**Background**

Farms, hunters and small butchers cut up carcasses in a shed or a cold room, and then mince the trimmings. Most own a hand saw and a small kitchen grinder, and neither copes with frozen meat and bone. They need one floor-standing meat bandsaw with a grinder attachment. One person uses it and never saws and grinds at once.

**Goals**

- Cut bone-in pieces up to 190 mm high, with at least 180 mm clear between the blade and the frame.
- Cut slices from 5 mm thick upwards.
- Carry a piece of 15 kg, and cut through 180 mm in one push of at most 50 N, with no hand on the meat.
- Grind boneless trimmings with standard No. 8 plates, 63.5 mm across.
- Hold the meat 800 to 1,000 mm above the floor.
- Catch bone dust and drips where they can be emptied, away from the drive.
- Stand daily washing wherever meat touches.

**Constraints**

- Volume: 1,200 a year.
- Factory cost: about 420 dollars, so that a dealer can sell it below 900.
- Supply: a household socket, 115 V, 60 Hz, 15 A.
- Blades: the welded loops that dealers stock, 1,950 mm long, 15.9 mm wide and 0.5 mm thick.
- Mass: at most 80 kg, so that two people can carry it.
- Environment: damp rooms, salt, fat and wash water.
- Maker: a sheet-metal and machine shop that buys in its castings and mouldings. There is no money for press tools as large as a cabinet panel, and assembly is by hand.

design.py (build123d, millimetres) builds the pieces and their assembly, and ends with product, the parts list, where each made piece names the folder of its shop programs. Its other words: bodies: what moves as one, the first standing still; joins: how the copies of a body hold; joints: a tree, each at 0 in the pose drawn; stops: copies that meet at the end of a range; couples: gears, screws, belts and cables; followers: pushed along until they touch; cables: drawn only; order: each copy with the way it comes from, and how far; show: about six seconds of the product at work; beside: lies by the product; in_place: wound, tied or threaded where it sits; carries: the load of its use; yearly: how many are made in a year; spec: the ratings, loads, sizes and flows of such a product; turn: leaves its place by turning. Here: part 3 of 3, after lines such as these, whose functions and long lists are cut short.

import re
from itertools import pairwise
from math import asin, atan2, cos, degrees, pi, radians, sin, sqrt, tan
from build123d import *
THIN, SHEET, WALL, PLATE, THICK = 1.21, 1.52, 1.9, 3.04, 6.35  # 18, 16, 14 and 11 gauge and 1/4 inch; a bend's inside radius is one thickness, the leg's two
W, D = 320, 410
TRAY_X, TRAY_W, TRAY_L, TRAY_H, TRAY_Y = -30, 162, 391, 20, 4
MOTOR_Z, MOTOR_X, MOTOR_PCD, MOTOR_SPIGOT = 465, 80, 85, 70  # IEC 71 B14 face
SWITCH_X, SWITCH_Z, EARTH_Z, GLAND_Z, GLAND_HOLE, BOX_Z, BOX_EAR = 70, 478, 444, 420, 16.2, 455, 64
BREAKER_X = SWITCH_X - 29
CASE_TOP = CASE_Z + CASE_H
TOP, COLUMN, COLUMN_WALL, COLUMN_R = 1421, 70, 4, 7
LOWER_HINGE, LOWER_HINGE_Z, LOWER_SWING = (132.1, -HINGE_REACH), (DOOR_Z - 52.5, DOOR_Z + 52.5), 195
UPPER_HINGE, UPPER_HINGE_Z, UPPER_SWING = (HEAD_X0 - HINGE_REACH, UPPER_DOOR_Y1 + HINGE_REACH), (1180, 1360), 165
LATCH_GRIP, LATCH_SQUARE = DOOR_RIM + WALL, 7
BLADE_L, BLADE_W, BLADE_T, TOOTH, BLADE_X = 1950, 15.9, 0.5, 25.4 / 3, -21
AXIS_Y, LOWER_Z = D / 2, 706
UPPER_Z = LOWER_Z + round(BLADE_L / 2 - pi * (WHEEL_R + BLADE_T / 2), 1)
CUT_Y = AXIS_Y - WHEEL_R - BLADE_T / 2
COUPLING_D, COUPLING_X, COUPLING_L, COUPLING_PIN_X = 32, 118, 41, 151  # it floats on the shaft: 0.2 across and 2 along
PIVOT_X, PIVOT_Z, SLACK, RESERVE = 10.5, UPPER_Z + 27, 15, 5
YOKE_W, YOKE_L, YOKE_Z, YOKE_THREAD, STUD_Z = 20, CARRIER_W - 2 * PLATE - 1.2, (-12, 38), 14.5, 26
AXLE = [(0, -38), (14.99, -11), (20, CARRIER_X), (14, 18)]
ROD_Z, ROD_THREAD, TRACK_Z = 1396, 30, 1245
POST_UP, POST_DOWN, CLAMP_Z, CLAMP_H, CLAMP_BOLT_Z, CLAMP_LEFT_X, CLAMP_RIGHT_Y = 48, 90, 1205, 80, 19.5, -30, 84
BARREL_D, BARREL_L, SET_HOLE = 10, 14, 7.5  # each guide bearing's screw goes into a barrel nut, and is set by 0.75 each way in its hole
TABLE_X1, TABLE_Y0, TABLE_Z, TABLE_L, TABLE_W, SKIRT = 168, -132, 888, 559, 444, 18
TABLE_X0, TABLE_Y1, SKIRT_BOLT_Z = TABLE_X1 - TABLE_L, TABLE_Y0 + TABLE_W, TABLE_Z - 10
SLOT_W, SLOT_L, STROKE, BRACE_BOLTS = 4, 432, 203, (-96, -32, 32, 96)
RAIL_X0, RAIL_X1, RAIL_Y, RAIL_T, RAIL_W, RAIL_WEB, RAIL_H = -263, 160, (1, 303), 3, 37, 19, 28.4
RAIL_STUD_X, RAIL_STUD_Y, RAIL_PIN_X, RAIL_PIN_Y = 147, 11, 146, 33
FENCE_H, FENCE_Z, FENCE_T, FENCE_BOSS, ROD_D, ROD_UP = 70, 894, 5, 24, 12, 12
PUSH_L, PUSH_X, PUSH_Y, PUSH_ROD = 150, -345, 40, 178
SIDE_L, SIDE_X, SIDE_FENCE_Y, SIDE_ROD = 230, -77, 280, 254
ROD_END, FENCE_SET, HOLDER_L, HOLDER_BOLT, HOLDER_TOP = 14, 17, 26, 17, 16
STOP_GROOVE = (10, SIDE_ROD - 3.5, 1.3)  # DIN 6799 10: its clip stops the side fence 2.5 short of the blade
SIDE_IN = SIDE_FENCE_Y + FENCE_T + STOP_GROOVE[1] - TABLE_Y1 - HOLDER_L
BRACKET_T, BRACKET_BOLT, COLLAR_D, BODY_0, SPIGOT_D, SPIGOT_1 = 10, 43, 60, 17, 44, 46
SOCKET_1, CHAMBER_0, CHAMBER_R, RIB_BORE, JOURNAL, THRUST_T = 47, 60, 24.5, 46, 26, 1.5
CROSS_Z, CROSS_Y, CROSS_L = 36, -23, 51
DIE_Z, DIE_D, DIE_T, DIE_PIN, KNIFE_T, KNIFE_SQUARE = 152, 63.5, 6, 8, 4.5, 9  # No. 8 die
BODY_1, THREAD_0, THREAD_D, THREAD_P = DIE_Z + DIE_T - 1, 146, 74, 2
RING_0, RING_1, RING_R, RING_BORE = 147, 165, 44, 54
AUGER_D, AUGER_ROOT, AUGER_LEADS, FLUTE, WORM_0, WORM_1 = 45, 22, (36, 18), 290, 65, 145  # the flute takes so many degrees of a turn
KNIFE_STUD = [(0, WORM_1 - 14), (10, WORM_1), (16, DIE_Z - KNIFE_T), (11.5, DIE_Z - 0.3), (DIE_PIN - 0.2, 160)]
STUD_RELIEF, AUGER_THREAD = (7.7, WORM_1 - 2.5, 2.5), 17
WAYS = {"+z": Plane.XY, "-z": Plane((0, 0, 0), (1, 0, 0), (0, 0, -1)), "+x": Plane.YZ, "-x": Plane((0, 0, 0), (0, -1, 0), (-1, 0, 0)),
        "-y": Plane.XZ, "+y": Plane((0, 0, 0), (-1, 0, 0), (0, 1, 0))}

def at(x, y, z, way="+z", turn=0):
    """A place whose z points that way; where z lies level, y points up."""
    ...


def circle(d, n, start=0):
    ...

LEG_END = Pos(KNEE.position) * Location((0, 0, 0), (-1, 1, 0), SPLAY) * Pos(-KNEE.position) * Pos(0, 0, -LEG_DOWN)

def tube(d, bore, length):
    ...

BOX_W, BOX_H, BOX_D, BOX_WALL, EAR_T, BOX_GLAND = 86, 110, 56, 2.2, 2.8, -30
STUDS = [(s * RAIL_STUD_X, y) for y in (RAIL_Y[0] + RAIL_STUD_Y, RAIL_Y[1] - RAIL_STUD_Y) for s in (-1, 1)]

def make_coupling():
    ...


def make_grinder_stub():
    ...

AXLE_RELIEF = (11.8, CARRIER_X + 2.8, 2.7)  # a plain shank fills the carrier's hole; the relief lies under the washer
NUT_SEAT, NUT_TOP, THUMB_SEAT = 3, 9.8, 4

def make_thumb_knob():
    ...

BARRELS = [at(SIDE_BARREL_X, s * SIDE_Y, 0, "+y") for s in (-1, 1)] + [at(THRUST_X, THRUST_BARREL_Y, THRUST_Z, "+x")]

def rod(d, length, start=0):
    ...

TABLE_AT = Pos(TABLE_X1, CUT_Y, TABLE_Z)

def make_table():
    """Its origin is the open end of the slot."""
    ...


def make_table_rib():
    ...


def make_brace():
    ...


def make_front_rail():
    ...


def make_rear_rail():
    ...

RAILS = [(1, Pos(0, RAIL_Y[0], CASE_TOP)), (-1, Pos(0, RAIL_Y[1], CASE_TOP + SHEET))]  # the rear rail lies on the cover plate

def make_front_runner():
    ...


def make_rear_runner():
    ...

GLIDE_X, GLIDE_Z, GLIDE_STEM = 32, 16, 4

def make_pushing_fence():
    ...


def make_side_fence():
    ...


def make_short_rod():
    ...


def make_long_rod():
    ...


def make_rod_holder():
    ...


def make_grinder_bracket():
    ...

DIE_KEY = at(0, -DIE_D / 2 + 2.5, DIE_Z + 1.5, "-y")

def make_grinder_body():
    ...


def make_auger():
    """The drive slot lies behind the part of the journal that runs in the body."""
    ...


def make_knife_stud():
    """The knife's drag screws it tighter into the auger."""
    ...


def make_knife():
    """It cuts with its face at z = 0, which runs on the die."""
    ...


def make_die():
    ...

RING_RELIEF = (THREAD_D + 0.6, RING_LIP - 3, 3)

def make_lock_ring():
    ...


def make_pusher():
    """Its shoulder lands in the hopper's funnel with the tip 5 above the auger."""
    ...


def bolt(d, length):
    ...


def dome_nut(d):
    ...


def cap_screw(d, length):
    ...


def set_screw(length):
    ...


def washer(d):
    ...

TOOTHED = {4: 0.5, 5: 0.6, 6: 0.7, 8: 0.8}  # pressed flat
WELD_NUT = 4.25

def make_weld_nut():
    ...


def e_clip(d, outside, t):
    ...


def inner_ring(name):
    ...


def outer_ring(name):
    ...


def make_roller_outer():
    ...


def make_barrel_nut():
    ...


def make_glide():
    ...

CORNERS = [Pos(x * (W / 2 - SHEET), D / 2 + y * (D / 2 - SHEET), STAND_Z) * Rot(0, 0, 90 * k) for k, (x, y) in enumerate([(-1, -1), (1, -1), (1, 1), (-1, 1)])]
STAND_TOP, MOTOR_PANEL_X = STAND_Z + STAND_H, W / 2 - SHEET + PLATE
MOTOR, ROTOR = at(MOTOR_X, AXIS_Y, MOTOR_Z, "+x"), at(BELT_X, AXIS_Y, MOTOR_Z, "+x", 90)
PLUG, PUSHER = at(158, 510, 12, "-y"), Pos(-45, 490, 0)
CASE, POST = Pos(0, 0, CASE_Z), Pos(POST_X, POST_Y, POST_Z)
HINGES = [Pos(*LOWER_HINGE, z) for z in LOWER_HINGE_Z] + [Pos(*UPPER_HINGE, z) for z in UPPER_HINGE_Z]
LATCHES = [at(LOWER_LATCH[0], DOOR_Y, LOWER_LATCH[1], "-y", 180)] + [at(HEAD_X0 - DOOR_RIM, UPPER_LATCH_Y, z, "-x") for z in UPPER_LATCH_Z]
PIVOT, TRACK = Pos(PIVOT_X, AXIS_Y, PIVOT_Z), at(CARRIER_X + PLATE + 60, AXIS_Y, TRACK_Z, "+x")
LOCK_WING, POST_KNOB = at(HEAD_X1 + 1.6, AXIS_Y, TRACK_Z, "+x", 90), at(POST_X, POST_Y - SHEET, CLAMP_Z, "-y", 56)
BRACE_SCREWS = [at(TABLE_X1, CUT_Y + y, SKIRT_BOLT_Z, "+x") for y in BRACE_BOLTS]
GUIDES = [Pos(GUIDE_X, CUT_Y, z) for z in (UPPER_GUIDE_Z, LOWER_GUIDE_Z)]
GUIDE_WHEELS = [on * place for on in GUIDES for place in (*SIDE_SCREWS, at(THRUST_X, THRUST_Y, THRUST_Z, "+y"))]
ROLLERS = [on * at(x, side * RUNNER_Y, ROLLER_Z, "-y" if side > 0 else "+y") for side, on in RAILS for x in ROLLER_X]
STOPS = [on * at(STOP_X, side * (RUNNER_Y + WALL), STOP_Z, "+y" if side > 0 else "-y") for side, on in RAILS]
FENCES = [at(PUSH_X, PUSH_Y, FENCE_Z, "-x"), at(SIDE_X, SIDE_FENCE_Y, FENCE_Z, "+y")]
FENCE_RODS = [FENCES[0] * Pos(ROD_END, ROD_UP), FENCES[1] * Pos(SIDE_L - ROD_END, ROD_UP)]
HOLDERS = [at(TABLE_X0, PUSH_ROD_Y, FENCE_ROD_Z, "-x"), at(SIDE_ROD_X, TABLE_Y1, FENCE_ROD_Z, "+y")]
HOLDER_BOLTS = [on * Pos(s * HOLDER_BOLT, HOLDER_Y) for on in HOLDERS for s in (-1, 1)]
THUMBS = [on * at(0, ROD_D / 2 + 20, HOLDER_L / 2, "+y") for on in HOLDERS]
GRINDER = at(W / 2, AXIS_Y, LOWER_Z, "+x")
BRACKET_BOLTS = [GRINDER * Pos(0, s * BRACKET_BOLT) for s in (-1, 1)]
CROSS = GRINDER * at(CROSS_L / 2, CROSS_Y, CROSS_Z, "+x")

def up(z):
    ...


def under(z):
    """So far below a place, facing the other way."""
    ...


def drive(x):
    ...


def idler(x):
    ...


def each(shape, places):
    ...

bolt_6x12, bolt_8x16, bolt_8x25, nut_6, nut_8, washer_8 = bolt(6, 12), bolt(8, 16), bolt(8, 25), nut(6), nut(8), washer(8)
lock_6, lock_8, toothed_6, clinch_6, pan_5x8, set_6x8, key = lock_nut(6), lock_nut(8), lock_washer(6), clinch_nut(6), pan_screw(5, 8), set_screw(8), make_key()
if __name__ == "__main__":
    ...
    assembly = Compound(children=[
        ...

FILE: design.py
        *each(make_barrel_nut(), [on * place for on in GUIDES for place in BARRELS]),  # Guide nut
        *each(washer(6), GUIDE_WHEELS),  # Guide washer
        *each(inner_ring("626"), [on * up(1.6) for on in GUIDE_WHEELS]),  # Guide bearing inner
        *each(outer_ring("626"), [on * up(1.6) for on in GUIDE_WHEELS]),  # Guide bearing outer
        *each(cap_screw(6, 20), [on * up(1.6 + 6) for on in GUIDE_WHEELS]),  # Guide screw
        *each(rod(6, 12), [Pos(x, y, CASE_TOP - WALL) for x, y in STUDS]),  # Rail stud

        RAILS[0][1] * make_front_rail(),  # Front rail
        RAILS[1][1] * make_rear_rail(),  # Rear rail
        *each(dome_nut(6), [on * Pos(s * RAIL_STUD_X, side * RAIL_STUD_Y, RAIL_T) for side, on in RAILS for s in (-1, 1)]),  # Rail nut
        *each(rod(4, 28), [on * Pos(RAIL_PIN_X, side * RAIL_PIN_Y, RAIL_H - 28) for side, on in RAILS]),  # Rail pin
        TABLE_AT * make_table(),  # Table
        *each(make_table_rib(), [TABLE_AT * at(-TABLE_L / 2, s * (SLOT_W / 2 + 1), -SHEET, turn=90 - 90 * s) for s in (-1, 1)]),  # Table rib
        RAILS[0][1] * make_front_runner(),  # Front runner
        RAILS[1][1] * make_rear_runner(),  # Rear runner

        *each(washer_8, ROLLERS),  # Roller washer
        *each(inner_ring("608"), [on * up(1.6) for on in ROLLERS]),  # Roller inner
        *each(make_roller_outer(), [on * up(1.6) for on in ROLLERS]),  # Roller outer
        *each(bolt_8x25, [on * up(1.6 + 7) for on in ROLLERS]),  # Roller bolt
        *each(lock_8, [on * under(WALL) for on in ROLLERS]),  # Roller nut
        *each(make_weld_nut(), STOPS),  # Table stop nut
        *each(cap_screw(6, 16), [on * up(WELD_NUT) for on in STOPS]),  # Table stop screw
        at(TABLE_X1 - SHEET, CUT_Y, SKIRT_BOLT_Z, "+x") * make_brace(),  # Brace
        *each(toothed_6, BRACE_SCREWS),  # Brace washer
        *each(bolt(6, 10), [on * up(TOOTHED[6]) for on in BRACE_SCREWS]),  # Brace bolt
        *each(make_rod_holder(), HOLDERS),  # Rod holder
        *each(bolt(6, 40), [on * up(HOLDER_L) for on in HOLDER_BOLTS]),  # Holder bolt
        *each(lock_6, [on * under(SHEET) for on in HOLDER_BOLTS]),  # Holder nut
        *each(bolt(6, 20), THUMBS),  # Thumb screw
        *each(make_thumb_knob(), [on * up(-THUMB_SEAT) for on in THUMBS]),  # Thumb knob
        FENCES[0] * make_pushing_fence(),  # Pushing fence
        FENCES[1] * make_side_fence(),  # Side fence
        FENCE_RODS[0] * up(FENCE_T) * make_short_rod(),  # Short rod
        FENCE_RODS[1] * up(FENCE_T) * make_long_rod(),  # Long rod
        FENCE_RODS[1] * at(0, 0, FENCE_T + STOP_GROOVE[1], turn=-90) * e_clip(10, 20, 1.2),  # Fence clip
        *each(set_screw(10), [on * at(0, ROD_D / 2 + 10, FENCE_SET, "+y") for on in FENCE_RODS]),  # Fence set screw
        *each(make_glide(), [on * at(x, 0.5, GLIDE_Z, "+y") for on, length in zip(FENCES, (PUSH_L, SIDE_L)) for x in (GLIDE_X, length - GLIDE_X)]),  # Glide
        drive(COUPLING_X) * make_coupling(),  # Coupling
        drive(COUPLING_PIN_X) * at(0, -16, 0, "+y") * tube(6, 3.6, 32),  # Coupling pin
        GRINDER * make_grinder_stub(),  # Grinder stub
        GRINDER * make_grinder_bracket(),  # Grinder bracket
        GRINDER * inner_ring("6203"),  # Stub bearing inner
        GRINDER * outer_ring("6203"),  # Stub bearing outer
        *each(bolt_8x25, [on * up(BRACKET_T) for on in BRACKET_BOLTS]),  # Bracket bolt
        *each(lock_8, [on * under(WALL) for on in BRACKET_BOLTS]),  # Bracket nut
        GRINDER * make_grinder_body(),  # Grinder body
        CROSS * bolt(8, 65),  # Cross bolt
        CROSS * under(CROSS_L) * washer_8,  # Cross washer
        CROSS * under(CROSS_L + 1.6) * nut_8,  # Cross nut
        GRINDER * up(CHAMBER_0) * tube(44, JOURNAL + 0.2, THRUST_T),  # Thrust washer
        GRINDER * make_auger(),  # Auger
        GRINDER * make_knife_stud(),  # Knife stud
        GRINDER * under(-DIE_Z) * make_knife(),  # Knife
        GRINDER * up(DIE_Z) * make_die(),  # Die
        GRINDER * DIE_KEY * rod(3, 6),  # Die pin
        GRINDER * make_lock_ring(),  # Lock ring
        PUSHER * make_pusher(),  # Pusher
    ])


# ---------------------------------------------------------------- product
def copies(text):
    """Leg-1..4, Tray stands for Leg-1 to Leg-4 and Tray-1."""
    found = [re.fullmatch(r"(.+?)(?:-(\d+)(?:\.\.(\d+))?)?", item).groups() for item in text.split(", ")]
    return [f"{name}-{k}" for name, first, last in found for k in range(int(first or 1), int(last or first or 1) + 1)]


def move(text):
    """-x30 is 30 mm toward -x."""
    return list(WAYS[text[:2]].z_dir * float(text[2:]))


def put(text, moves=""):
    """A step; the moves lead from its place outward."""
    step = {"put": [text] if text[0] == "@" else copies(text)}
    return step | {"path": [move(m) for m in moves.split()]} if moves else step


def group(name, moves, *steps):
    flat = [s for step in steps for s in (step if isinstance(step, list) else [step])]
    return [{"group": name, "steps": flat}, put("@" + name, moves)]


def guide_wheel(k, way):
    return [put(f"Guide nut-{k}", ("+x40", "-y30", "+y30")[k % 3]), put(f"Guide washer-{k}", way + "20"), put(f"Guide bearing inner-{k}, Guide bearing outer-{k}", way + "20"), put(f"Guide screw-{k}", way + "40")]


def join(kind, first, second):
    """Joins copies pair by pair, or all of the first to one second."""
    a, b = copies(first), copies(second)
    return [[x, y, kind] for x, y in zip(a, b * len(a) if len(b) == 1 else b)]


def joint(name, kind, on, place, span=None, **more):
    """It works along or about the z of its place, and moves the body of the same name."""
    frame = Plane(place)
    return {"name": name, "type": kind, "on": on, "moves": name, "at": list(frame.origin), "axis": list(frame.z_dir)} | ({"range": span} if span else {}) | more


def made(material, finish, text, **more):
    return {name: {"folder": name.lower().replace(" ", "_"), "material": material, "finish": finish} | more for name in text.split(", ")}


def bought(name, text, **more):
    return {piece: {"bought": name} | more for piece in text.split(", ")}


def sealed(size, name, steel="bearing steel 100Cr6"):
    return bought(f"ball bearing {size}-2RS", f"{name} inner, {name} outer", finish="steel", material=steel)


def thread(male, d, pitch, start, end):
    return {"male": male, "d": d, "pitch": pitch, "from": list(start), "to": list(end)}


def wire(d, finish, *through):
    return {"d": d, "finish": finish, "through": [["frame", list(p), list(way)] for p, way in through]}


GREY, BLACK, PLATED, STAINLESS, ALUMINIUM, TINNED = "#5c5c5e paint", "#121212 paint", "zinc steel", "stainless steel", "aluminium", "#c9c9c4 tin"
SIDES = ["-y", "+x", "+y", "-x"]
BLADE_PULL = 900  # newtons between the wheels
OUT_OF_CASE = " +z290 -x420"
CORD_END, OUTLET = ((SWITCH_X, D - 10, GLAND_Z), (0, -1, 0)), (SWITCH_X, D - SHEET - BOX_D + 10, BOX_Z + BOX_GLAND)
TO_MOTOR = [(OUTLET, (0, -1, 0)), (Vector(OUTLET) - (0, 35, 0), (0, -1, 0)), ((MOTOR_X - 40, AXIS_Y + 80, MOTOR_Z - 20), (-1, 0, 0))]
POLES, EARTH = [(SWITCH_X - 6, "black plastic"), (SWITCH_X + 6, "white plastic")], (SWITCH_X, D - 12, EARTH_Z)
BREAKER_Y, TAB_Y = D - SHEET - 39, D - 33

product = {
    "name": "Meat bandsaw with grinder attachment",
    "yearly": 1200,
    "pieces": made("steel DC01", BLACK, "Leg, Front panel, Motor panel, Switch panel, Vent panel, Tray rail")
    | made("mild steel S235", BLACK, "Motor mount, Spacer")
    | made("steel DC01", GREY, "Case front, Case rear, Door strike, Head, Lower door, Upper door, Upstand, Cover plate")
    | made("mild steel S235", GREY, "Partition, Bearing plate, Column, Tension bridge")
    | made("mild steel S235", GREY, "Tracking pad", threads=[thread(False, 6, 1, (0, 0, 0), (0, 0, THICK))])
    | made("mild steel S235", PLATED, "Latch tongue, Tension slide, Carrier, Post mount, Post stop")
    | made("mild steel S235", PLATED, "Yoke", threads=[thread(False, 8, 1.25, (0, 0, YOKE_Z[1]), (0, 0, YOKE_Z[1] - YOKE_THREAD))])
    | made("free-cutting steel 11SMnPb30", PLATED, "Sleeve, Coupling, Pivot pin")
    | made("free-cutting steel 11SMnPb30", PLATED, "Tension rod", threads=[thread(False, 8, 1.25, (0, 0, 0), (0, 0, ROD_THREAD))])
    | made("steel C45", PLATED, "Drive shaft") | made("steel C45", PLATED, "Axle", threads=[thread(True, 14, 1.5, (0, 0, sum(AXLE_RELIEF[1:])), (0, 0, AXLE[-1][1]))])
    | made("stainless steel 304", STAINLESS, "Blade cover, Blade guard, Table, Table rib, Front runner, Rear runner, Brace, Guide shaft, Short rod, Long rod, Grinder stub")
    | made("stainless steel 304", STAINLESS, "Auger", threads=[thread(False, 10, 1.5, (0, 0, WORM_1), (0, 0, WORM_1 - AUGER_THREAD))])
    | made("stainless steel 420", STAINLESS, "Knife stud", threads=[thread(True, 10, 1.5, (0, 0, KNIFE_STUD[0][1]), (0, 0, STUD_RELIEF[1]))])
    | made("stainless steel 420", STAINLESS, "Knife, Die")
    | made("aluminium 6063-T6", ALUMINIUM, "Guide post, Front rail, Rear rail, Guide body, Guide mount, Rod holder")
    | made("aluminium 6061-T6", ALUMINIUM, "Guide bar, Motor pulley, Guard bracket")
    | made("aluminium A356", ALUMINIUM, "Pushing fence, Side fence")
    | made("cast iron", TINNED, "Lower wheel, Upper wheel, Bearing flange, Grinder bracket")
    | made("cast iron", GREY, "Large pulley")
    | made("cast iron", TINNED, "Grinder body", threads=[thread(True, THREAD_D, THREAD_P, (0, 0, THREAD_0), (0, 0, BODY_1))])
    | made("cast iron", TINNED, "Lock ring", threads=[thread(False, THREAD_D, THREAD_P, (0, 0, RING_0), (0, 0, RING_RELIEF[1]))])
    | made("bakelite", "#161616 plastic", "Tension knob, Tracking knob, Lock wing, Post knob, Thumb knob")
    | made("PP", "#1c1c1c plastic", "Tray") | made("PP", "white plastic", "Pusher") | made("ABS V0", "#1c1c1c plastic", "Switch box") | made("rubber", "black rubber", "Foot")
    | bought("ISO4017 M6x10", "Post mount bolt, Brace bolt") | bought("ISO4017 M6x12", "Motor bolt, Slide bolt") | bought("ISO4017 M6x16", "Guide bar bolt")
    | bought("ISO4017 M6x20", "Thumb screw") | bought("ISO4017 M6x35", "Spacer bolt") | bought("ISO4017 M6x40", "Holder bolt") | bought("ISO4017 M6x60", "Tracking bolt")
    | bought("ISO4017 M8x16", "Leg bolt, Mount bolt, Wheel bolt") | bought("ISO4017 M8x20", "T-slot bolt")
    | bought("ISO4017 M8x25", "Roller bolt, Bracket bolt") | bought("ISO4017 M8x30", "Flange bolt") | bought("ISO4017 M8x65", "Cross bolt") | bought("ROD M8x80", "Tension bolt")
    | bought("ISO4762 M5x8", "Tray stop screw, Door stop screw") | bought("ISO4762 M6x16", "Table stop screw") | bought("ISO4762 M6x20", "Guide screw")
    | bought("ISO7045 M4x8", "Blade cover screw") | bought("ISO7045 M4x10", "Box screw, Guard corner screw") | bought("ISO7045 M4x20", "Guard screw")
    | bought("ISO7045 M5x8", "Tray rail screw, Latch screw")
    | bought("TAPPING 4.8x19", "Post stop screw") | bought("ISO4026 M6x8", "Pulley set screw, Guide set screw") | bought("ISO4026 M6x10", "Fence set screw")
    | bought("ISO4032 M4", "Earth nut") | bought("ISO4032 M6", "Knob nut, Lock wing nut") | bought("ISO4032 M8", "Tension nut, Post knob nut, Guide mount nut, Cross nut")
    | bought("ISO10511 M4", "Box nut") | bought("ISO7040 M6", "Slide nut, Holder nut") | bought("ISO10511 M14x1.5", "Axle nut")
    | bought("ISO7040 M8", "Leg nut, Flange nut, Roller nut, Bracket nut")
    | bought("barrel nut M6, 10 x 14", "Guide nut", finish=PLATED, threads=[thread(False, 6, 1, (-BARREL_D / 2, 0, 0), (BARREL_D / 2, 0, 0))])
    | bought("toothed lock washer DIN6798 M5", "Tray rail washer, Tray stop washer", finish=PLATED)
    | bought("toothed lock washer DIN6798 M6", "Spacer washer, Motor washer, Post mount washer, Guide bar washer", finish=PLATED)
    | bought("stainless toothed lock washer DIN6798 M4", "Blade cover washer, Guard washer", finish=STAINLESS, material="stainless spring steel 301")
    | bought("stainless toothed lock washer DIN6798 M6", "Brace washer", finish=STAINLESS, material="stainless spring steel 301")
    | bought("toothed lock washer DIN6798 M8", "Mount lock washer, Wheel lock washer", finish=PLATED)
    | bought("ISO4035 M16x1.5", "Gland nut") | bought("DIN1587 M6", "Rail nut") | bought("DIN1587 M8", "Mount nut")
    | bought("CLINCH M5", "Tray rail nut") | bought("CLINCH M6", "Spacer nut, Post mount nut")
    | bought("STUD M4x12", "Earth stud") | bought("STUD M6x12", "Rail stud")
    | bought("toothed lock washer DIN6798 M4", "Earth washer", finish=PLATED) | bought("ISO7089 M6", "Tracking washer, Guide washer") | bought("ISO7089 M14", "Axle washer")
    | bought("ISO7089 M8", "Mount washer, Guide mount washer, Roller washer, Cross washer")
    | bought("food-grade thrust washer 26x44x1.5", "Thrust washer", finish="white plastic", material="acetal (POM)")
    | bought("PTFE-faced steel thrust washer 12x24x1.5", "Tension washer", finish="blackened steel", material="PTFE")
    | bought("circlip DIN471 20x1.2", "Pulley clip", finish="blackened steel", material="spring steel", flexible=True)
    | bought("large washer DIN440 M8", "Wheel washer", finish=PLATED) | bought("shim washer DIN988 15x21x1", "Bearing shim", finish="steel")
    | bought("DIN6799 6", "Pivot clip") | bought("DIN6799 10", "Tension clip, Fence clip") | bought("DIN6799 12", "Axle clip") | bought("ISO2338 4x28", "Rail pin") | bought("ISO2338 3x6", "Die pin")
    | bought("spring pin ISO8752 6x32", "Coupling pin", finish="blackened steel") | bought("parallel key DIN6885 5x5x20", "Key, Motor key", finish="steel")
    | sealed("626", "Guide bearing", "stainless steel 420") | bought("flanged ball bearing F608-2RS", "Roller inner, Roller outer", finish="steel", material="stainless steel 420")
    | sealed("6004", "Shaft bearing") | sealed("6202", "Wheel bearing") | sealed("6203", "Stub bearing")
    | bought("GLAND M16", "Gland") | bought("push-in stem bumper 12 x 6", "Glide", finish="black rubber", material="rubber EPDM")
    | bought("band saw blade 1950 x 15.9 x 0.5, 3 tpi, hardened teeth", "Blade", finish=STAINLESS, material="stainless steel 420", flexible=True)
    | bought("cogged V-belt ZX 37.5, datum length 975", "Belt", finish="black rubber", material="rubber")
    | bought(MOTOR_NAME := "capacitor motor 115 V 60 Hz 560 W 1725 rpm, totally enclosed IP44, with manual-reset thermal cut-out, long frame IEC 71C B14", "Motor", finish=BLACK, grams=11000,
             threads=[thread(False, 6, 1, (x, y, 0), (x, y, -12)) for x, y in circle(MOTOR_PCD, 4, 45)])
    | bought(MOTOR_NAME, "Motor shaft", finish="steel")
    | bought(SWITCH_NAME := "keyed two-pole paddle switch with no-volt release, 125 V 20 A", "Switch", finish="black plastic", material="PA6 V0", grams=20)
    | bought(SWITCH_NAME, "Switch paddle", finish="red plastic", material="PA6 V0", grams=5)
    | bought("thermal circuit breaker 125 V 10 A, push to reset", "Breaker", finish="black plastic", material="PA6 V0", grams=15,
             threads=[thread(True, 12, 1, (0, 0, 0), (0, 0, 10))]) | bought("ISO4035 M12x1", "Breaker nut")
    | bought("plug NEMA 5-15P, moulded on a 3-core cord", "Plug", finish="black rubber", material="PVC", grams=35)
    | bought("quarter-turn latch M22", "Latch housing", finish="black plastic", material="PA6", threads=[thread(True, 22, 1.5, (0, 0, 0), (0, 0, 0.6 - LATCH_GRIP))])
    | bought("quarter-turn latch M22", "Latch spindle", finish="chrome", material="zinc", threads=[thread(False, 5, 0.8, (0, 0, 0.2 - LATCH_GRIP - PLATE), (0, 0, -5))])
    | bought("weld-on lift-off hinge 10 x 46, pin half", "Hinge pin", finish=GREY, material="mild steel S235")
    | bought("weld-on lift-off hinge 10 x 46, socket half", "Hinge socket", finish=GREY, material="mild steel S235")
    | bought("ribbed tube plug 70 x 70", "Column cap", finish="#1c1c1c plastic", material="LDPE")
    | bought("stainless weld nut DIN929 M6", "Table stop nut", finish=STAINLESS, material="stainless steel 304", threads=[thread(False, 6, 1, (0, 0, 0), (0, 0, WELD_NUT))])
    | bought("panel nut M22x1.5", "Latch nut", finish=PLATED, threads=[thread(False, 22, 1.5, (0, 0, 0), (0, 0, 4))]),
    "bodies": {"frame": copies("Case front"),
               "motor": copies("Motor shaft, Motor key, Motor pulley, Pulley set screw"),
               "drive": copies("Drive shaft, Key-1..3, Sleeve-1..2, Shaft bearing inner-1..2, Large pulley, Pulley clip, Lower wheel, Wheel washer, Wheel lock washer, Wheel bolt, "
                               "Coupling, Coupling pin, Grinder stub, Stub bearing inner, Auger, Knife stud, Knife"),
               "tension knob": copies("Tension knob, Tension rod, Tension clip"),
               "tension": copies("Yoke, Pivot pin, Pivot clip-1..2, Tension bolt, Tension nut"),
               "tilt": copies("Carrier, Axle, Axle washer, Axle nut, Axle clip, Wheel bearing inner-1..2, Bearing shim"),
               "upper wheel": copies("Upper wheel, Wheel bearing outer-1..2"),
               "tracking": copies("Tracking bolt, Tracking knob, Knob nut"),
               "tracking lock": copies("Lock wing, Lock wing nut"),
               "post lock": copies("Post knob, Post knob nut"),
               "post": copies("Guide post, Post stop, Post stop screw-1..2, T-slot bolt-2, Guard bracket, Blade guard, Guard washer-1..3, Guard screw-1..2, Guard corner screw, "
                              "Guide mount, Guide mount washer, Guide mount nut, Guide shaft, Guide body, Guide set screw-1..2, Guide set screw-5, Guide nut-1..3, Guide washer-1..3, Guide bearing inner-1..3, Guide screw-1..3"),
               "table": copies("Table, Table rib-1..2, Front runner, Rear runner, Roller washer-1..4, Roller inner-1..4, Roller bolt-1..4, Roller nut-1..4, "
                               "Table stop nut-1..2, Table stop screw-1..2, Brace, Brace washer-1..4, Brace bolt-1..4, Rod holder-1..2, Holder bolt-1..4, Holder nut-1..4"),
               "pushing fence": copies("Pushing fence, Short rod, Fence set screw, Glide-1..2"),
               "side fence": copies("Side fence, Long rod, Fence clip, Fence set screw-2, Glide-3..4"),
               "lower door": copies("Lower door, Hinge socket-1..2, Latch housing, Latch nut"),
               "upper door": copies("Upper door, Hinge socket-3..4, Latch housing-2..3, Latch nut-2..3"),
               "tray": copies("Tray"), "switch": copies("Switch paddle")}
    | {f"fence lock {k}": copies(f"Thumb screw-{k}, Thumb knob-{k}") for k in (1, 2)}
    | {f"latch {k}": copies(f"Latch spindle-{k}, Latch tongue-{k}, Latch screw-{k}") for k in (1, 2, 3)}
    | {f"roller {k}": copies(f"Roller outer-{k}") for k in range(1, 5)}
    | {f"guide {k}": copies(f"Guide bearing outer-{k}") for k in range(1, 7)},
    "joins": join("weld", "Case rear, Partition, Door strike, Hinge pin-1..2", "Case front")  # MIG; strike and upstand are spot welded
    # guide, latch and set screws also go in with thread locker
    + join("weld", "Case rear, Partition, Head, Hinge pin-3..4", "Column") + join("weld", "Partition, Bearing plate, Upstand", "Case rear, Partition, Case rear") + join("weld", "Tension bridge, Tracking pad", "Head")
    + join("weld", "Hinge socket-1..2", "Lower door") + join("weld", "Hinge socket-3..4", "Upper door")
    + join("weld", "Table rib-1..2, Front runner, Rear runner", "Table")  # spot welds
    + join("press", "Foot-1..4", "Leg-1..4") + join("press", "Column cap", "Column") + join("snap", "Switch", "Switch panel")
    + join("press", "Spacer nut-1..2, Tray rail nut-1, Tray rail nut-3", "Front panel")
    + join("press", "Spacer nut-3..4, Tray rail nut-2, Tray rail nut-4..5, Earth stud", "Switch panel")
    + join("press", "Post mount nut-1..4", "Head") + join("press", "Rail stud-1..2, Rail stud-4", "Case front") + join("press", "Rail stud-3", "Case rear")
    + join("weld", "Table stop nut-1..2", "Front runner, Rear runner") + join("press", "Rail pin-1..2", "Front rail, Rear rail")
    + join("press", "Shaft bearing inner-1..2", "Drive shaft") + join("press", "Wheel bearing outer-1..2", "Upper wheel") + join("press", "Stub bearing outer", "Grinder bracket")
    + join("press", "Stub bearing inner, Coupling pin", "Grinder stub") + join("press", "Coupling pin", "Coupling") + join("press", "Die pin", "Grinder body")
    + join("overmould", "Tension knob, Tracking knob, Lock wing, Post knob, Thumb knob-1..2", "Tension rod, Tracking bolt, Lock wing nut, Post knob nut, Thumb screw-1..2")
    + join("snap", "Glide-1..2", "Pushing fence") + join("snap", "Glide-3..4", "Side fence"),

    "joints": [
        joint("motor", "hinge", "frame", MOTOR), joint("drive", "hinge", "frame", drive(0)),
        joint("tension knob", "hinge", "frame", Pos(PIVOT_X, AXIS_Y, TOP), [0, SLACK / 1.25 * 360], holds_by=copies("Tension rod, Tension bolt")),
        joint("tension", "slide", "frame", PIVOT, [-SLACK, 0]),  # ends on this blade; slots and thread leave 5 more for a longer one
        joint("tilt", "hinge", "tension", PIVOT * at(0, 0, 0, "+y"), [-1.5, 1.5]),
        joint("upper wheel", "hinge", "tilt", idler(BLADE_X)),
        joint("tracking", "screw", "frame", TRACK, [-540, 540], pitch=1, after={"tracking lock": 720, "tension knob": 720}, holds_by=copies("Lock wing, Tracking washer")),
        joint("tracking lock", "screw", "tracking", LOCK_WING, [0, 720], pitch=1),
        joint("post lock", "screw", "frame", POST_KNOB, [0, 180], pitch=1.25),
        joint("post", "slide", "frame", POST, [-POST_DOWN, POST_UP], after={"post lock": 180}, holds_by=copies("Guide post, Post mount")),
        joint("table", "slide", "frame", TABLE_AT * at(0, 0, 0, "+x"), [0, STROKE]),
        joint("pushing fence", "slide", "table", FENCE_RODS[0], [-PUSH_ROD + 30, PUSH_X - FENCE_BOSS - TABLE_X0], comes_out=True,
              after={"fence lock 1": 180}, holds_by=copies("Thumb screw, Short rod")),
        joint("side fence", "slide", "table", FENCE_RODS[1], [-SIDE_IN, TABLE_Y1 - SIDE_FENCE_Y - FENCE_BOSS],
              after={"fence lock 2": 180}, holds_by=copies("Thumb screw-2, Long rod")),
        joint("lower door", "hinge", "frame", HINGES[0], [0, LOWER_SWING], after={"latch 1": 90}, holds_by="hand", lifts_off=True),
        joint("upper door", "hinge", "frame", HINGES[2] * under(0), [0, UPPER_SWING], after={"latch 2": 90, "latch 3": -90}, holds_by="hand"),
        joint("tray", "slide", "frame", at(TRAY_X, TRAY_Y, STAND_TOP, "-y"), [0, D], comes_out=True),
        joint("switch", "hinge", "frame", at(SWITCH_X, D, SWITCH_Z, "+x"), [0, 20]),
        *[joint(f"fence lock {k}", "screw", "table", on, [0, 180], pitch=1) for k, on in enumerate(THUMBS, 1)],
        *[joint(f"latch {k}", "hinge", "upper door" if k > 1 else "lower door", on, [-90, 0] if k == 3 else [0, 90]) for k, on in enumerate(LATCHES, 1)],
        *[joint(f"roller {k}", "hinge", "table", on) for k, on in enumerate(ROLLERS, 1)],
        *[joint(f"guide {k}", "hinge", "frame" if k > 3 else "post", on) for k, on in enumerate(GUIDE_WHEELS, 1)]],
    "stops": [{"joint": name, "at": end, "between": copies(pair)} for name, end, pair in [
        ("tension", -SLACK, "Pivot pin, Tension slide"), ("tension", 0, "Upper wheel, Blade"),
        ("post", -POST_DOWN, "Post stop, Post mount"), ("post", POST_UP, "Guide mount, Post mount"),
        ("table", 0, "Table stop screw, Rail pin"), ("table", STROKE, "Roller outer-2, Rail pin"),
        ("pushing fence", PUSH_X - FENCE_BOSS - TABLE_X0, "Pushing fence, Rod holder"), ("side fence", TABLE_Y1 - SIDE_FENCE_Y - FENCE_BOSS, "Side fence, Rod holder-2"),
        ("side fence", -SIDE_IN, "Fence clip, Rod holder-2"), ("lower door", 0, "Lower door, Door strike"), ("upper door", 0, "Upper door, Head"), ("tray", 0, "Tray, Tray stop screw")]],
    "couples": [{"follows": "drive", "drive": "motor", "between": copies("Large pulley, Motor pulley"), "belt": "Belt-1"},
                {"follows": "upper wheel", "drive": "drive", "between": copies("Upper wheel, Lower wheel"), "belt": "Blade-1"},
                {"follows": "tension", "drive": "tension knob", "ratio": -1.25 / 360, "between": copies("Tension bolt, Tension rod")},
                *[{"follows": f"roller {k}", "drive": "table", "friction": True, "between": copies(f"Roller outer-{k}, {'Rear' if k > 2 else 'Front'} rail")} for k in range(1, 5)]],
    "followers": [{"joint": "tilt", "between": copies("Carrier, Tracking bolt"), "toward": -1}],
    "cables": [wire(8, "black rubber", ((158, 472, 12), (0, -1, 0)), ((172, 452, 60), (0, 0, 1)), ((146, 428, 340), (0, 0, 1)), ((100, 462, 410), (-1, 0, 0.2)),
                    ((SWITCH_X, D + 25, GLAND_Z), (0, -1, 0)), CORD_END), wire(8, "black rubber", *TO_MOTOR),  # cord and motor lead
               wire(2.5, "black plastic", CORD_END, ((BREAKER_X + 8, BREAKER_Y, EARTH_Z), (0, 0, 1)), ((BREAKER_X, BREAKER_Y, SWITCH_Z - 8), (0, 1, 1))),
               wire(2.5, "black plastic", ((BREAKER_X, BREAKER_Y, SWITCH_Z + 8), (1, -1, 0)), ((POLES[0][0], TAB_Y, SWITCH_Z + 10), (0, 1, 0))),
               wire(2.5, "white plastic", CORD_END, ((SWITCH_X + 20, BREAKER_Y, EARTH_Z), (0, 0, 1)), ((POLES[1][0], TAB_Y, SWITCH_Z + 10), (0, 1, 0))),
               *[wire(2.5, core, ((x, TAB_Y, SWITCH_Z - 10), (0, -1, -1)), *TO_MOTOR) for x, core in POLES],
               wire(2.5, "green plastic", CORD_END, (EARTH, (0, 1, 0))), wire(2.5, "green plastic", (EARTH, (0, -1, 0)), *TO_MOTOR)],
    "order": [
        *group("front panel", "", put("Front panel"), put("Spacer nut-1..2, Tray rail nut-1, Tray rail nut-3", "-z20")),
        put("Leg-1..2", "-z200"), put("Motor panel", "+x40"), put("Vent panel", "-x40"),
        *group("switch panel", "+y80", put("Switch panel"), put("Spacer nut-3..4, Tray rail nut-2, Tray rail nut-4..5", "-z20"),
               put("Earth stud", "+y20"), put("Earth washer", "-y20"), put("Earth nut", "-y20"), put("Switch, Switch paddle", "+y50"), put("Gland", "+y20"), put("Gland nut", "-y20"),
               put("Breaker", "-y20"), put("Breaker nut", "+y20")),
        put("Leg-3..4", "-z200"),
        *[step for k, way in enumerate(SIDES) for step in (put(f"Leg bolt-{4 * k + 1}..{4 * k + 4}", way + "30"), put(f"Leg nut-{4 * k + 1}..{4 * k + 4}", SIDES[k - 2] + "60 -z200"))],
        *group("switch box", "-y50 -z200", put("Switch box"), put("Gland-2", "-y20"), put("Gland nut-2", "+y60")), put("Box screw-1..2", "+y20"), put("Box nut-1..2", "-y95 -z200"),
        *[{"put": [f"Foot-{k}"], "from": list(-Plane(on * LEG_END).z_dir), "travel": 30} for k, on in enumerate(CORNERS, 1)],
        *group("motor", "-z200", put("Motor, Motor shaft"), put("Motor mount", "+x60"), put("Motor washer-1..4", "+x90"), put("Motor bolt-1..4", "+x90"), put("Motor key", "+z80"),
               put("Motor pulley", "+x90"), put("Pulley set screw", "+z60")),
        put("Mount lock washer-1..4", "-x20"), put("Mount bolt-1..4", "-x30"), put("Mount washer-1..4", "+x20"), put("Mount nut-1..4", "+x20"),
        put("Tray rail-1..2", "+z20"), put("Tray rail washer-1..4, Tray stop washer", "+z20"), put("Tray rail screw-1..4, Tray stop screw", "+z20"), put("Spacer-1..4", "+z20"),
        *group("frame", "+z60", group("case front", "", put("Case front"), put("Rail stud-1..2, Rail stud-4", "-z20"), put("Door strike", "+y40")),
               group("partition", "+y420", put("Partition"), put("Bearing plate", "+x30")),
               group("case rear", "+y420", put("Case rear"), put("Rail stud-3", "-z20"), put("Upstand", "+z20")), put("Column", "+z300"),
               group("head", "-y60", put("Head"), put("Post mount nut-1..2", "+y20"), put("Post mount nut-3..4", "-x20 +y30 -x70"), put("Tension bridge, Tracking pad", "-x90")),
               put("Hinge pin-1..2", "-y20"), put("Hinge pin-3..4", "-x20"), put("Column cap", "+z30")),
        *[put(f"Spacer {part}-{k}", f"+z45 {x}40 {y}40 +z300") for k, (y, x) in enumerate([(y, x) for y in ("+y", "-y") for x in ("+x", "-x")], 1) for part in ("washer", "bolt")],
        put("Large pulley", "+z300"),  # it is held in the case while the spindle, pressed together on the bench, slides through it
        *group("spindle", "-x83 -y300", put("Drive shaft"), put("Shaft bearing outer-2, Shaft bearing inner-2", "-x110"), put("Sleeve-2", "-x100"),
               put("Shaft bearing outer, Shaft bearing inner", "-x80"), put("Bearing flange", "-x110"), put("Key-2", "+y20")),
        put("Flange bolt-1..4", "-x70" + OUT_OF_CASE), put("Flange nut-1..4", "+x15 +z300"), put("Pulley clip", "+x30 +z300"), put("Key-3", "+y20 -x9 +z300"),
        put("Sleeve", "-x60"), put("Key", "+y20"), put("Lower wheel", "-x40" + OUT_OF_CASE), put("Wheel washer", "-x20"), put("Wheel lock washer", "-x20"), put("Wheel bolt", "-x30"),
        {"put": ["Belt-1"], "in_place": "wound"},  # an endless belt, rolled on with the motor raised in its slots
        *group("grinder bracket", "+x60", put("Grinder bracket"), put("Stub bearing outer, Stub bearing inner", "-x30"),
               group("stub", "-x70", put("Grinder stub"), put("Coupling", "-x30"), put("Coupling pin", "+z50"))),  # pinned on a V-block, before it goes into its bearing
        put("Bracket bolt-1..2", "+x30"), put("Bracket nut-1..2", "-x28 +y40 +z250"),
        *group("tension gear", "-z10 -x100", put("Yoke"), put("Tension bolt", "+z20"), put("Tension nut", "+z90"),
               group("carrier", "-x50", put("Carrier"), put("Axle", "-x30"), put("Axle washer", "+x30"), put("Axle nut", "+x30")),
               put("Pivot pin", "+y80"), put("Tension slide", "-y30"), put("Tension slide-2", "+y30"), put("Pivot clip-1..2", "+z30")),
        put("Slide bolt-1..4", "+x20"), put("Slide nut-1..4", "-x90"), put("Tension washer", "+z20"),
        *group("tension knob", "+z50", put("Tension rod"), put("Tension knob", "+z60")), put("Tension clip", "-x90"),
        put("Tracking washer", "+x20"),
        *group("tracking screw", "+x50", put("Tracking bolt"), put("Tracking knob", "+x30"), put("Knob nut", "-x70"),
               group("lock wing", "-x60", put("Lock wing nut"), put("Lock wing", "+x20"))),
        *group("upper wheel", "-x60", put("Upper wheel"), put("Wheel bearing outer-2, Wheel bearing inner-2", "-x40"), put("Bearing shim", "-x30"),
               put("Wheel bearing outer, Wheel bearing inner", "-x30")),
        put("Axle clip", "-y30 -x30"),
        *group("lower guide", "+z15 -x35 +z80 -x420", put("Guide body-2"), guide_wheel(4, "-x"), guide_wheel(5, "-x"), guide_wheel(6, "+y"),
               put("Guide shaft-2", "+y80"), put("Guide set screw-3..4", "+x20"), put("Guide bar", "+y50"), put("Guide set screw-6", "-x20")),
        put("Guide bar washer-1..2", "+x20 +z150"), put("Guide bar bolt-1..2", "+x20 +z150"),
        {"put": ["Blade-1"], "in_place": "wound"},  # an endless band, slipped over the slackened wheels while covers, rear rail and table are off
        put("Cover plate", "+z45 -y160 +x400"),
        put("Blade cover", "-y60 -x100"), put("Blade cover washer-1..3", "-y20"), put("Blade cover screw-1..3", "-y20"),
        *group("post", "-z150 -y60", put("Guide post"), put("T-slot bolt-1..2", "-z130"), put("Post stop", "+z20"), put("Post stop screw-1..2", "+z30"),
               group("guard", "+y30", put("Guard bracket"), put("Blade guard", "+y30"), put("Guard washer-3", "+y20"), put("Guard corner screw", "+y20")),
               put("Guard washer-1..2", "+y20"), put("Guard screw-1..2", "+y30"), put("Guide mount", "-y30"), put("Guide mount washer", "-y20"), put("Guide mount nut", "-y20")),
        put("Post mount", "-y70"), put("Post mount washer-1..2", "-y40"), put("Post mount bolt-1..2", "-y40"), put("Post mount washer-3..4", "+x20"), put("Post mount bolt-3..4", "+x20"),
        *group("post knob", "-y30", put("Post knob nut"), put("Post knob", "-y20")),
        *group("upper guide", "+x60", put("Guide body"), guide_wheel(1, "-x"), guide_wheel(2, "-x"), guide_wheel(3, "+y")),
        put("Guide shaft", "-y80"), put("Guide set screw-1..2, Guide set screw-5", "+x20"),
        *group("lower door", "", put("Lower door"), put("Hinge socket-1..2", "-y20"), put("Latch housing, Latch spindle", "-y30"), put("Latch nut", "+y30"))[:1],
        put("@lower door", "+z20 -y60") | {"turn": {"at": list(HINGES[0].position), "axis": [0, 0, 1], "angle": 120}},
        put("Latch tongue", "+y30 +z200"), put("Latch screw", "+y30 +z200"),
        *group("upper door", "+z18 -x60", put("Upper door"), put("Hinge socket-3..4", "+y20"),
               *[[put(f"Latch housing-{k}, Latch spindle-{k}", "-x30"), *(put(f"Latch {part}-{k}", "+x30") for part in ("nut", "tongue", "screw"))] for k in (2, 3)]),
        put("Door stop screw", "-x20"),
        *group("front rail", "+z20", put("Front rail"), put("Rail pin", "+z40")), *group("rear rail", "+z20", put("Rear rail"), put("Rail pin-2", "+z40")), put("Rail nut-1..4", "+z30"),
        *group("table", "-x600", put("Table"), put("Table rib-1..2, Front runner, Rear runner", "-z60"), put("Table stop nut", "+y20"), put("Table stop nut-2", "-y20"),
               *[[put(f"Roller washer-{k}", out + "20"), put(f"Roller inner-{k}, Roller outer-{k}", out + "20"), put(f"Roller bolt-{k}", out + "30"), put(f"Roller nut-{k}", back + "20")]
                 for k, out, back in ((1, "-y", "+y"), (2, "-y", "+y"), (3, "+y", "-y"), (4, "+y", "-y"))],
               put("Rod holder", "-x20"), put("Holder bolt-1..2", "-x50"), put("Holder nut-1..2", "+x16 -z20"),
               put("Rod holder-2", "+y20"), put("Holder bolt-3..4", "+y50"), put("Holder nut-3..4", "-y16 -z20")),
        put("Brace", "-z20 +x40"), put("Brace washer-1..4", "+x20"), put("Brace bolt-1..4", "+x20"), put("Table stop screw", "+y25 +x40"), put("Table stop screw-2", "-y25 +x40"),
        *group("pushing fence", "+x150 +z20", put("Pushing fence"), put("Short rod", "-x30"), put("Fence set screw", "+z60"), put("Glide-1..2", "-z20")),
        *group("side fence", "-y260 +z20", put("Side fence"), put("Long rod", "+y30"), put("Fence set screw-2", "+z60"), put("Glide-3..4", "-z20")), put("Fence clip", "+z30"),
        *[step for k in (1, 2) for step in group(f"thumb knob {k}", "+z30", put(f"Thumb screw-{k}"), put(f"Thumb knob-{k}", "+z20"))],
        put("Tray", "-y420"),
        *group("grinder", "+x60", put("Grinder body"), put("Thrust washer", "+x130"), group("auger", "+x130", put("Auger"), put("Knife stud", "+x20")),
               put("Knife", "+x30"), put("Die pin", "-z20"), put("Die", "+x20"), put("Lock ring", "+x30")),
        put("Cross bolt", "+y70"), put("Cross washer", "-y20"), put("Cross nut", "-y20"), put("Plug, Pusher", "+z30")],
    "beside": ["Pusher-1"],
    "show": [{"move": {"switch": 20}, "seconds": 0.4}, {"move": {"motor": 3600, "table": STROKE}, "seconds": 3, "steady": True},
             {"move": {"motor": 6300, "table": 0}, "seconds": 2.2, "steady": True}, {"move": {"switch": 0}, "seconds": 0.4}],
    "carries": [{"on": ["Table-1"], "newtons": 200}],
    "spec": {"volts": 115, "watts": 560, "size": [None, None, 1460], "grams": 68000,
             "work": [{"drive": "table", "by": "hand", "out": "table", "travel": STROKE, "newtons": 50},
                      {"drive": "tension knob", "by": "hand", "out": "tension", "travel": SLACK, "newtons": BLADE_PULL}],
             "loads": [{"joint": "drive", "newton_metres": 15}, {"on": "Axle-1", "newtons": BLADE_PULL, "way": [0, 0, -1], "at": [BLADE_X, AXIS_Y, UPPER_Z]},
                       {"on": "Drive shaft-1", "newtons": BLADE_PULL, "way": [0, 0, 1], "at": [BLADE_X, AXIS_Y, LOWER_Z]}]},
}
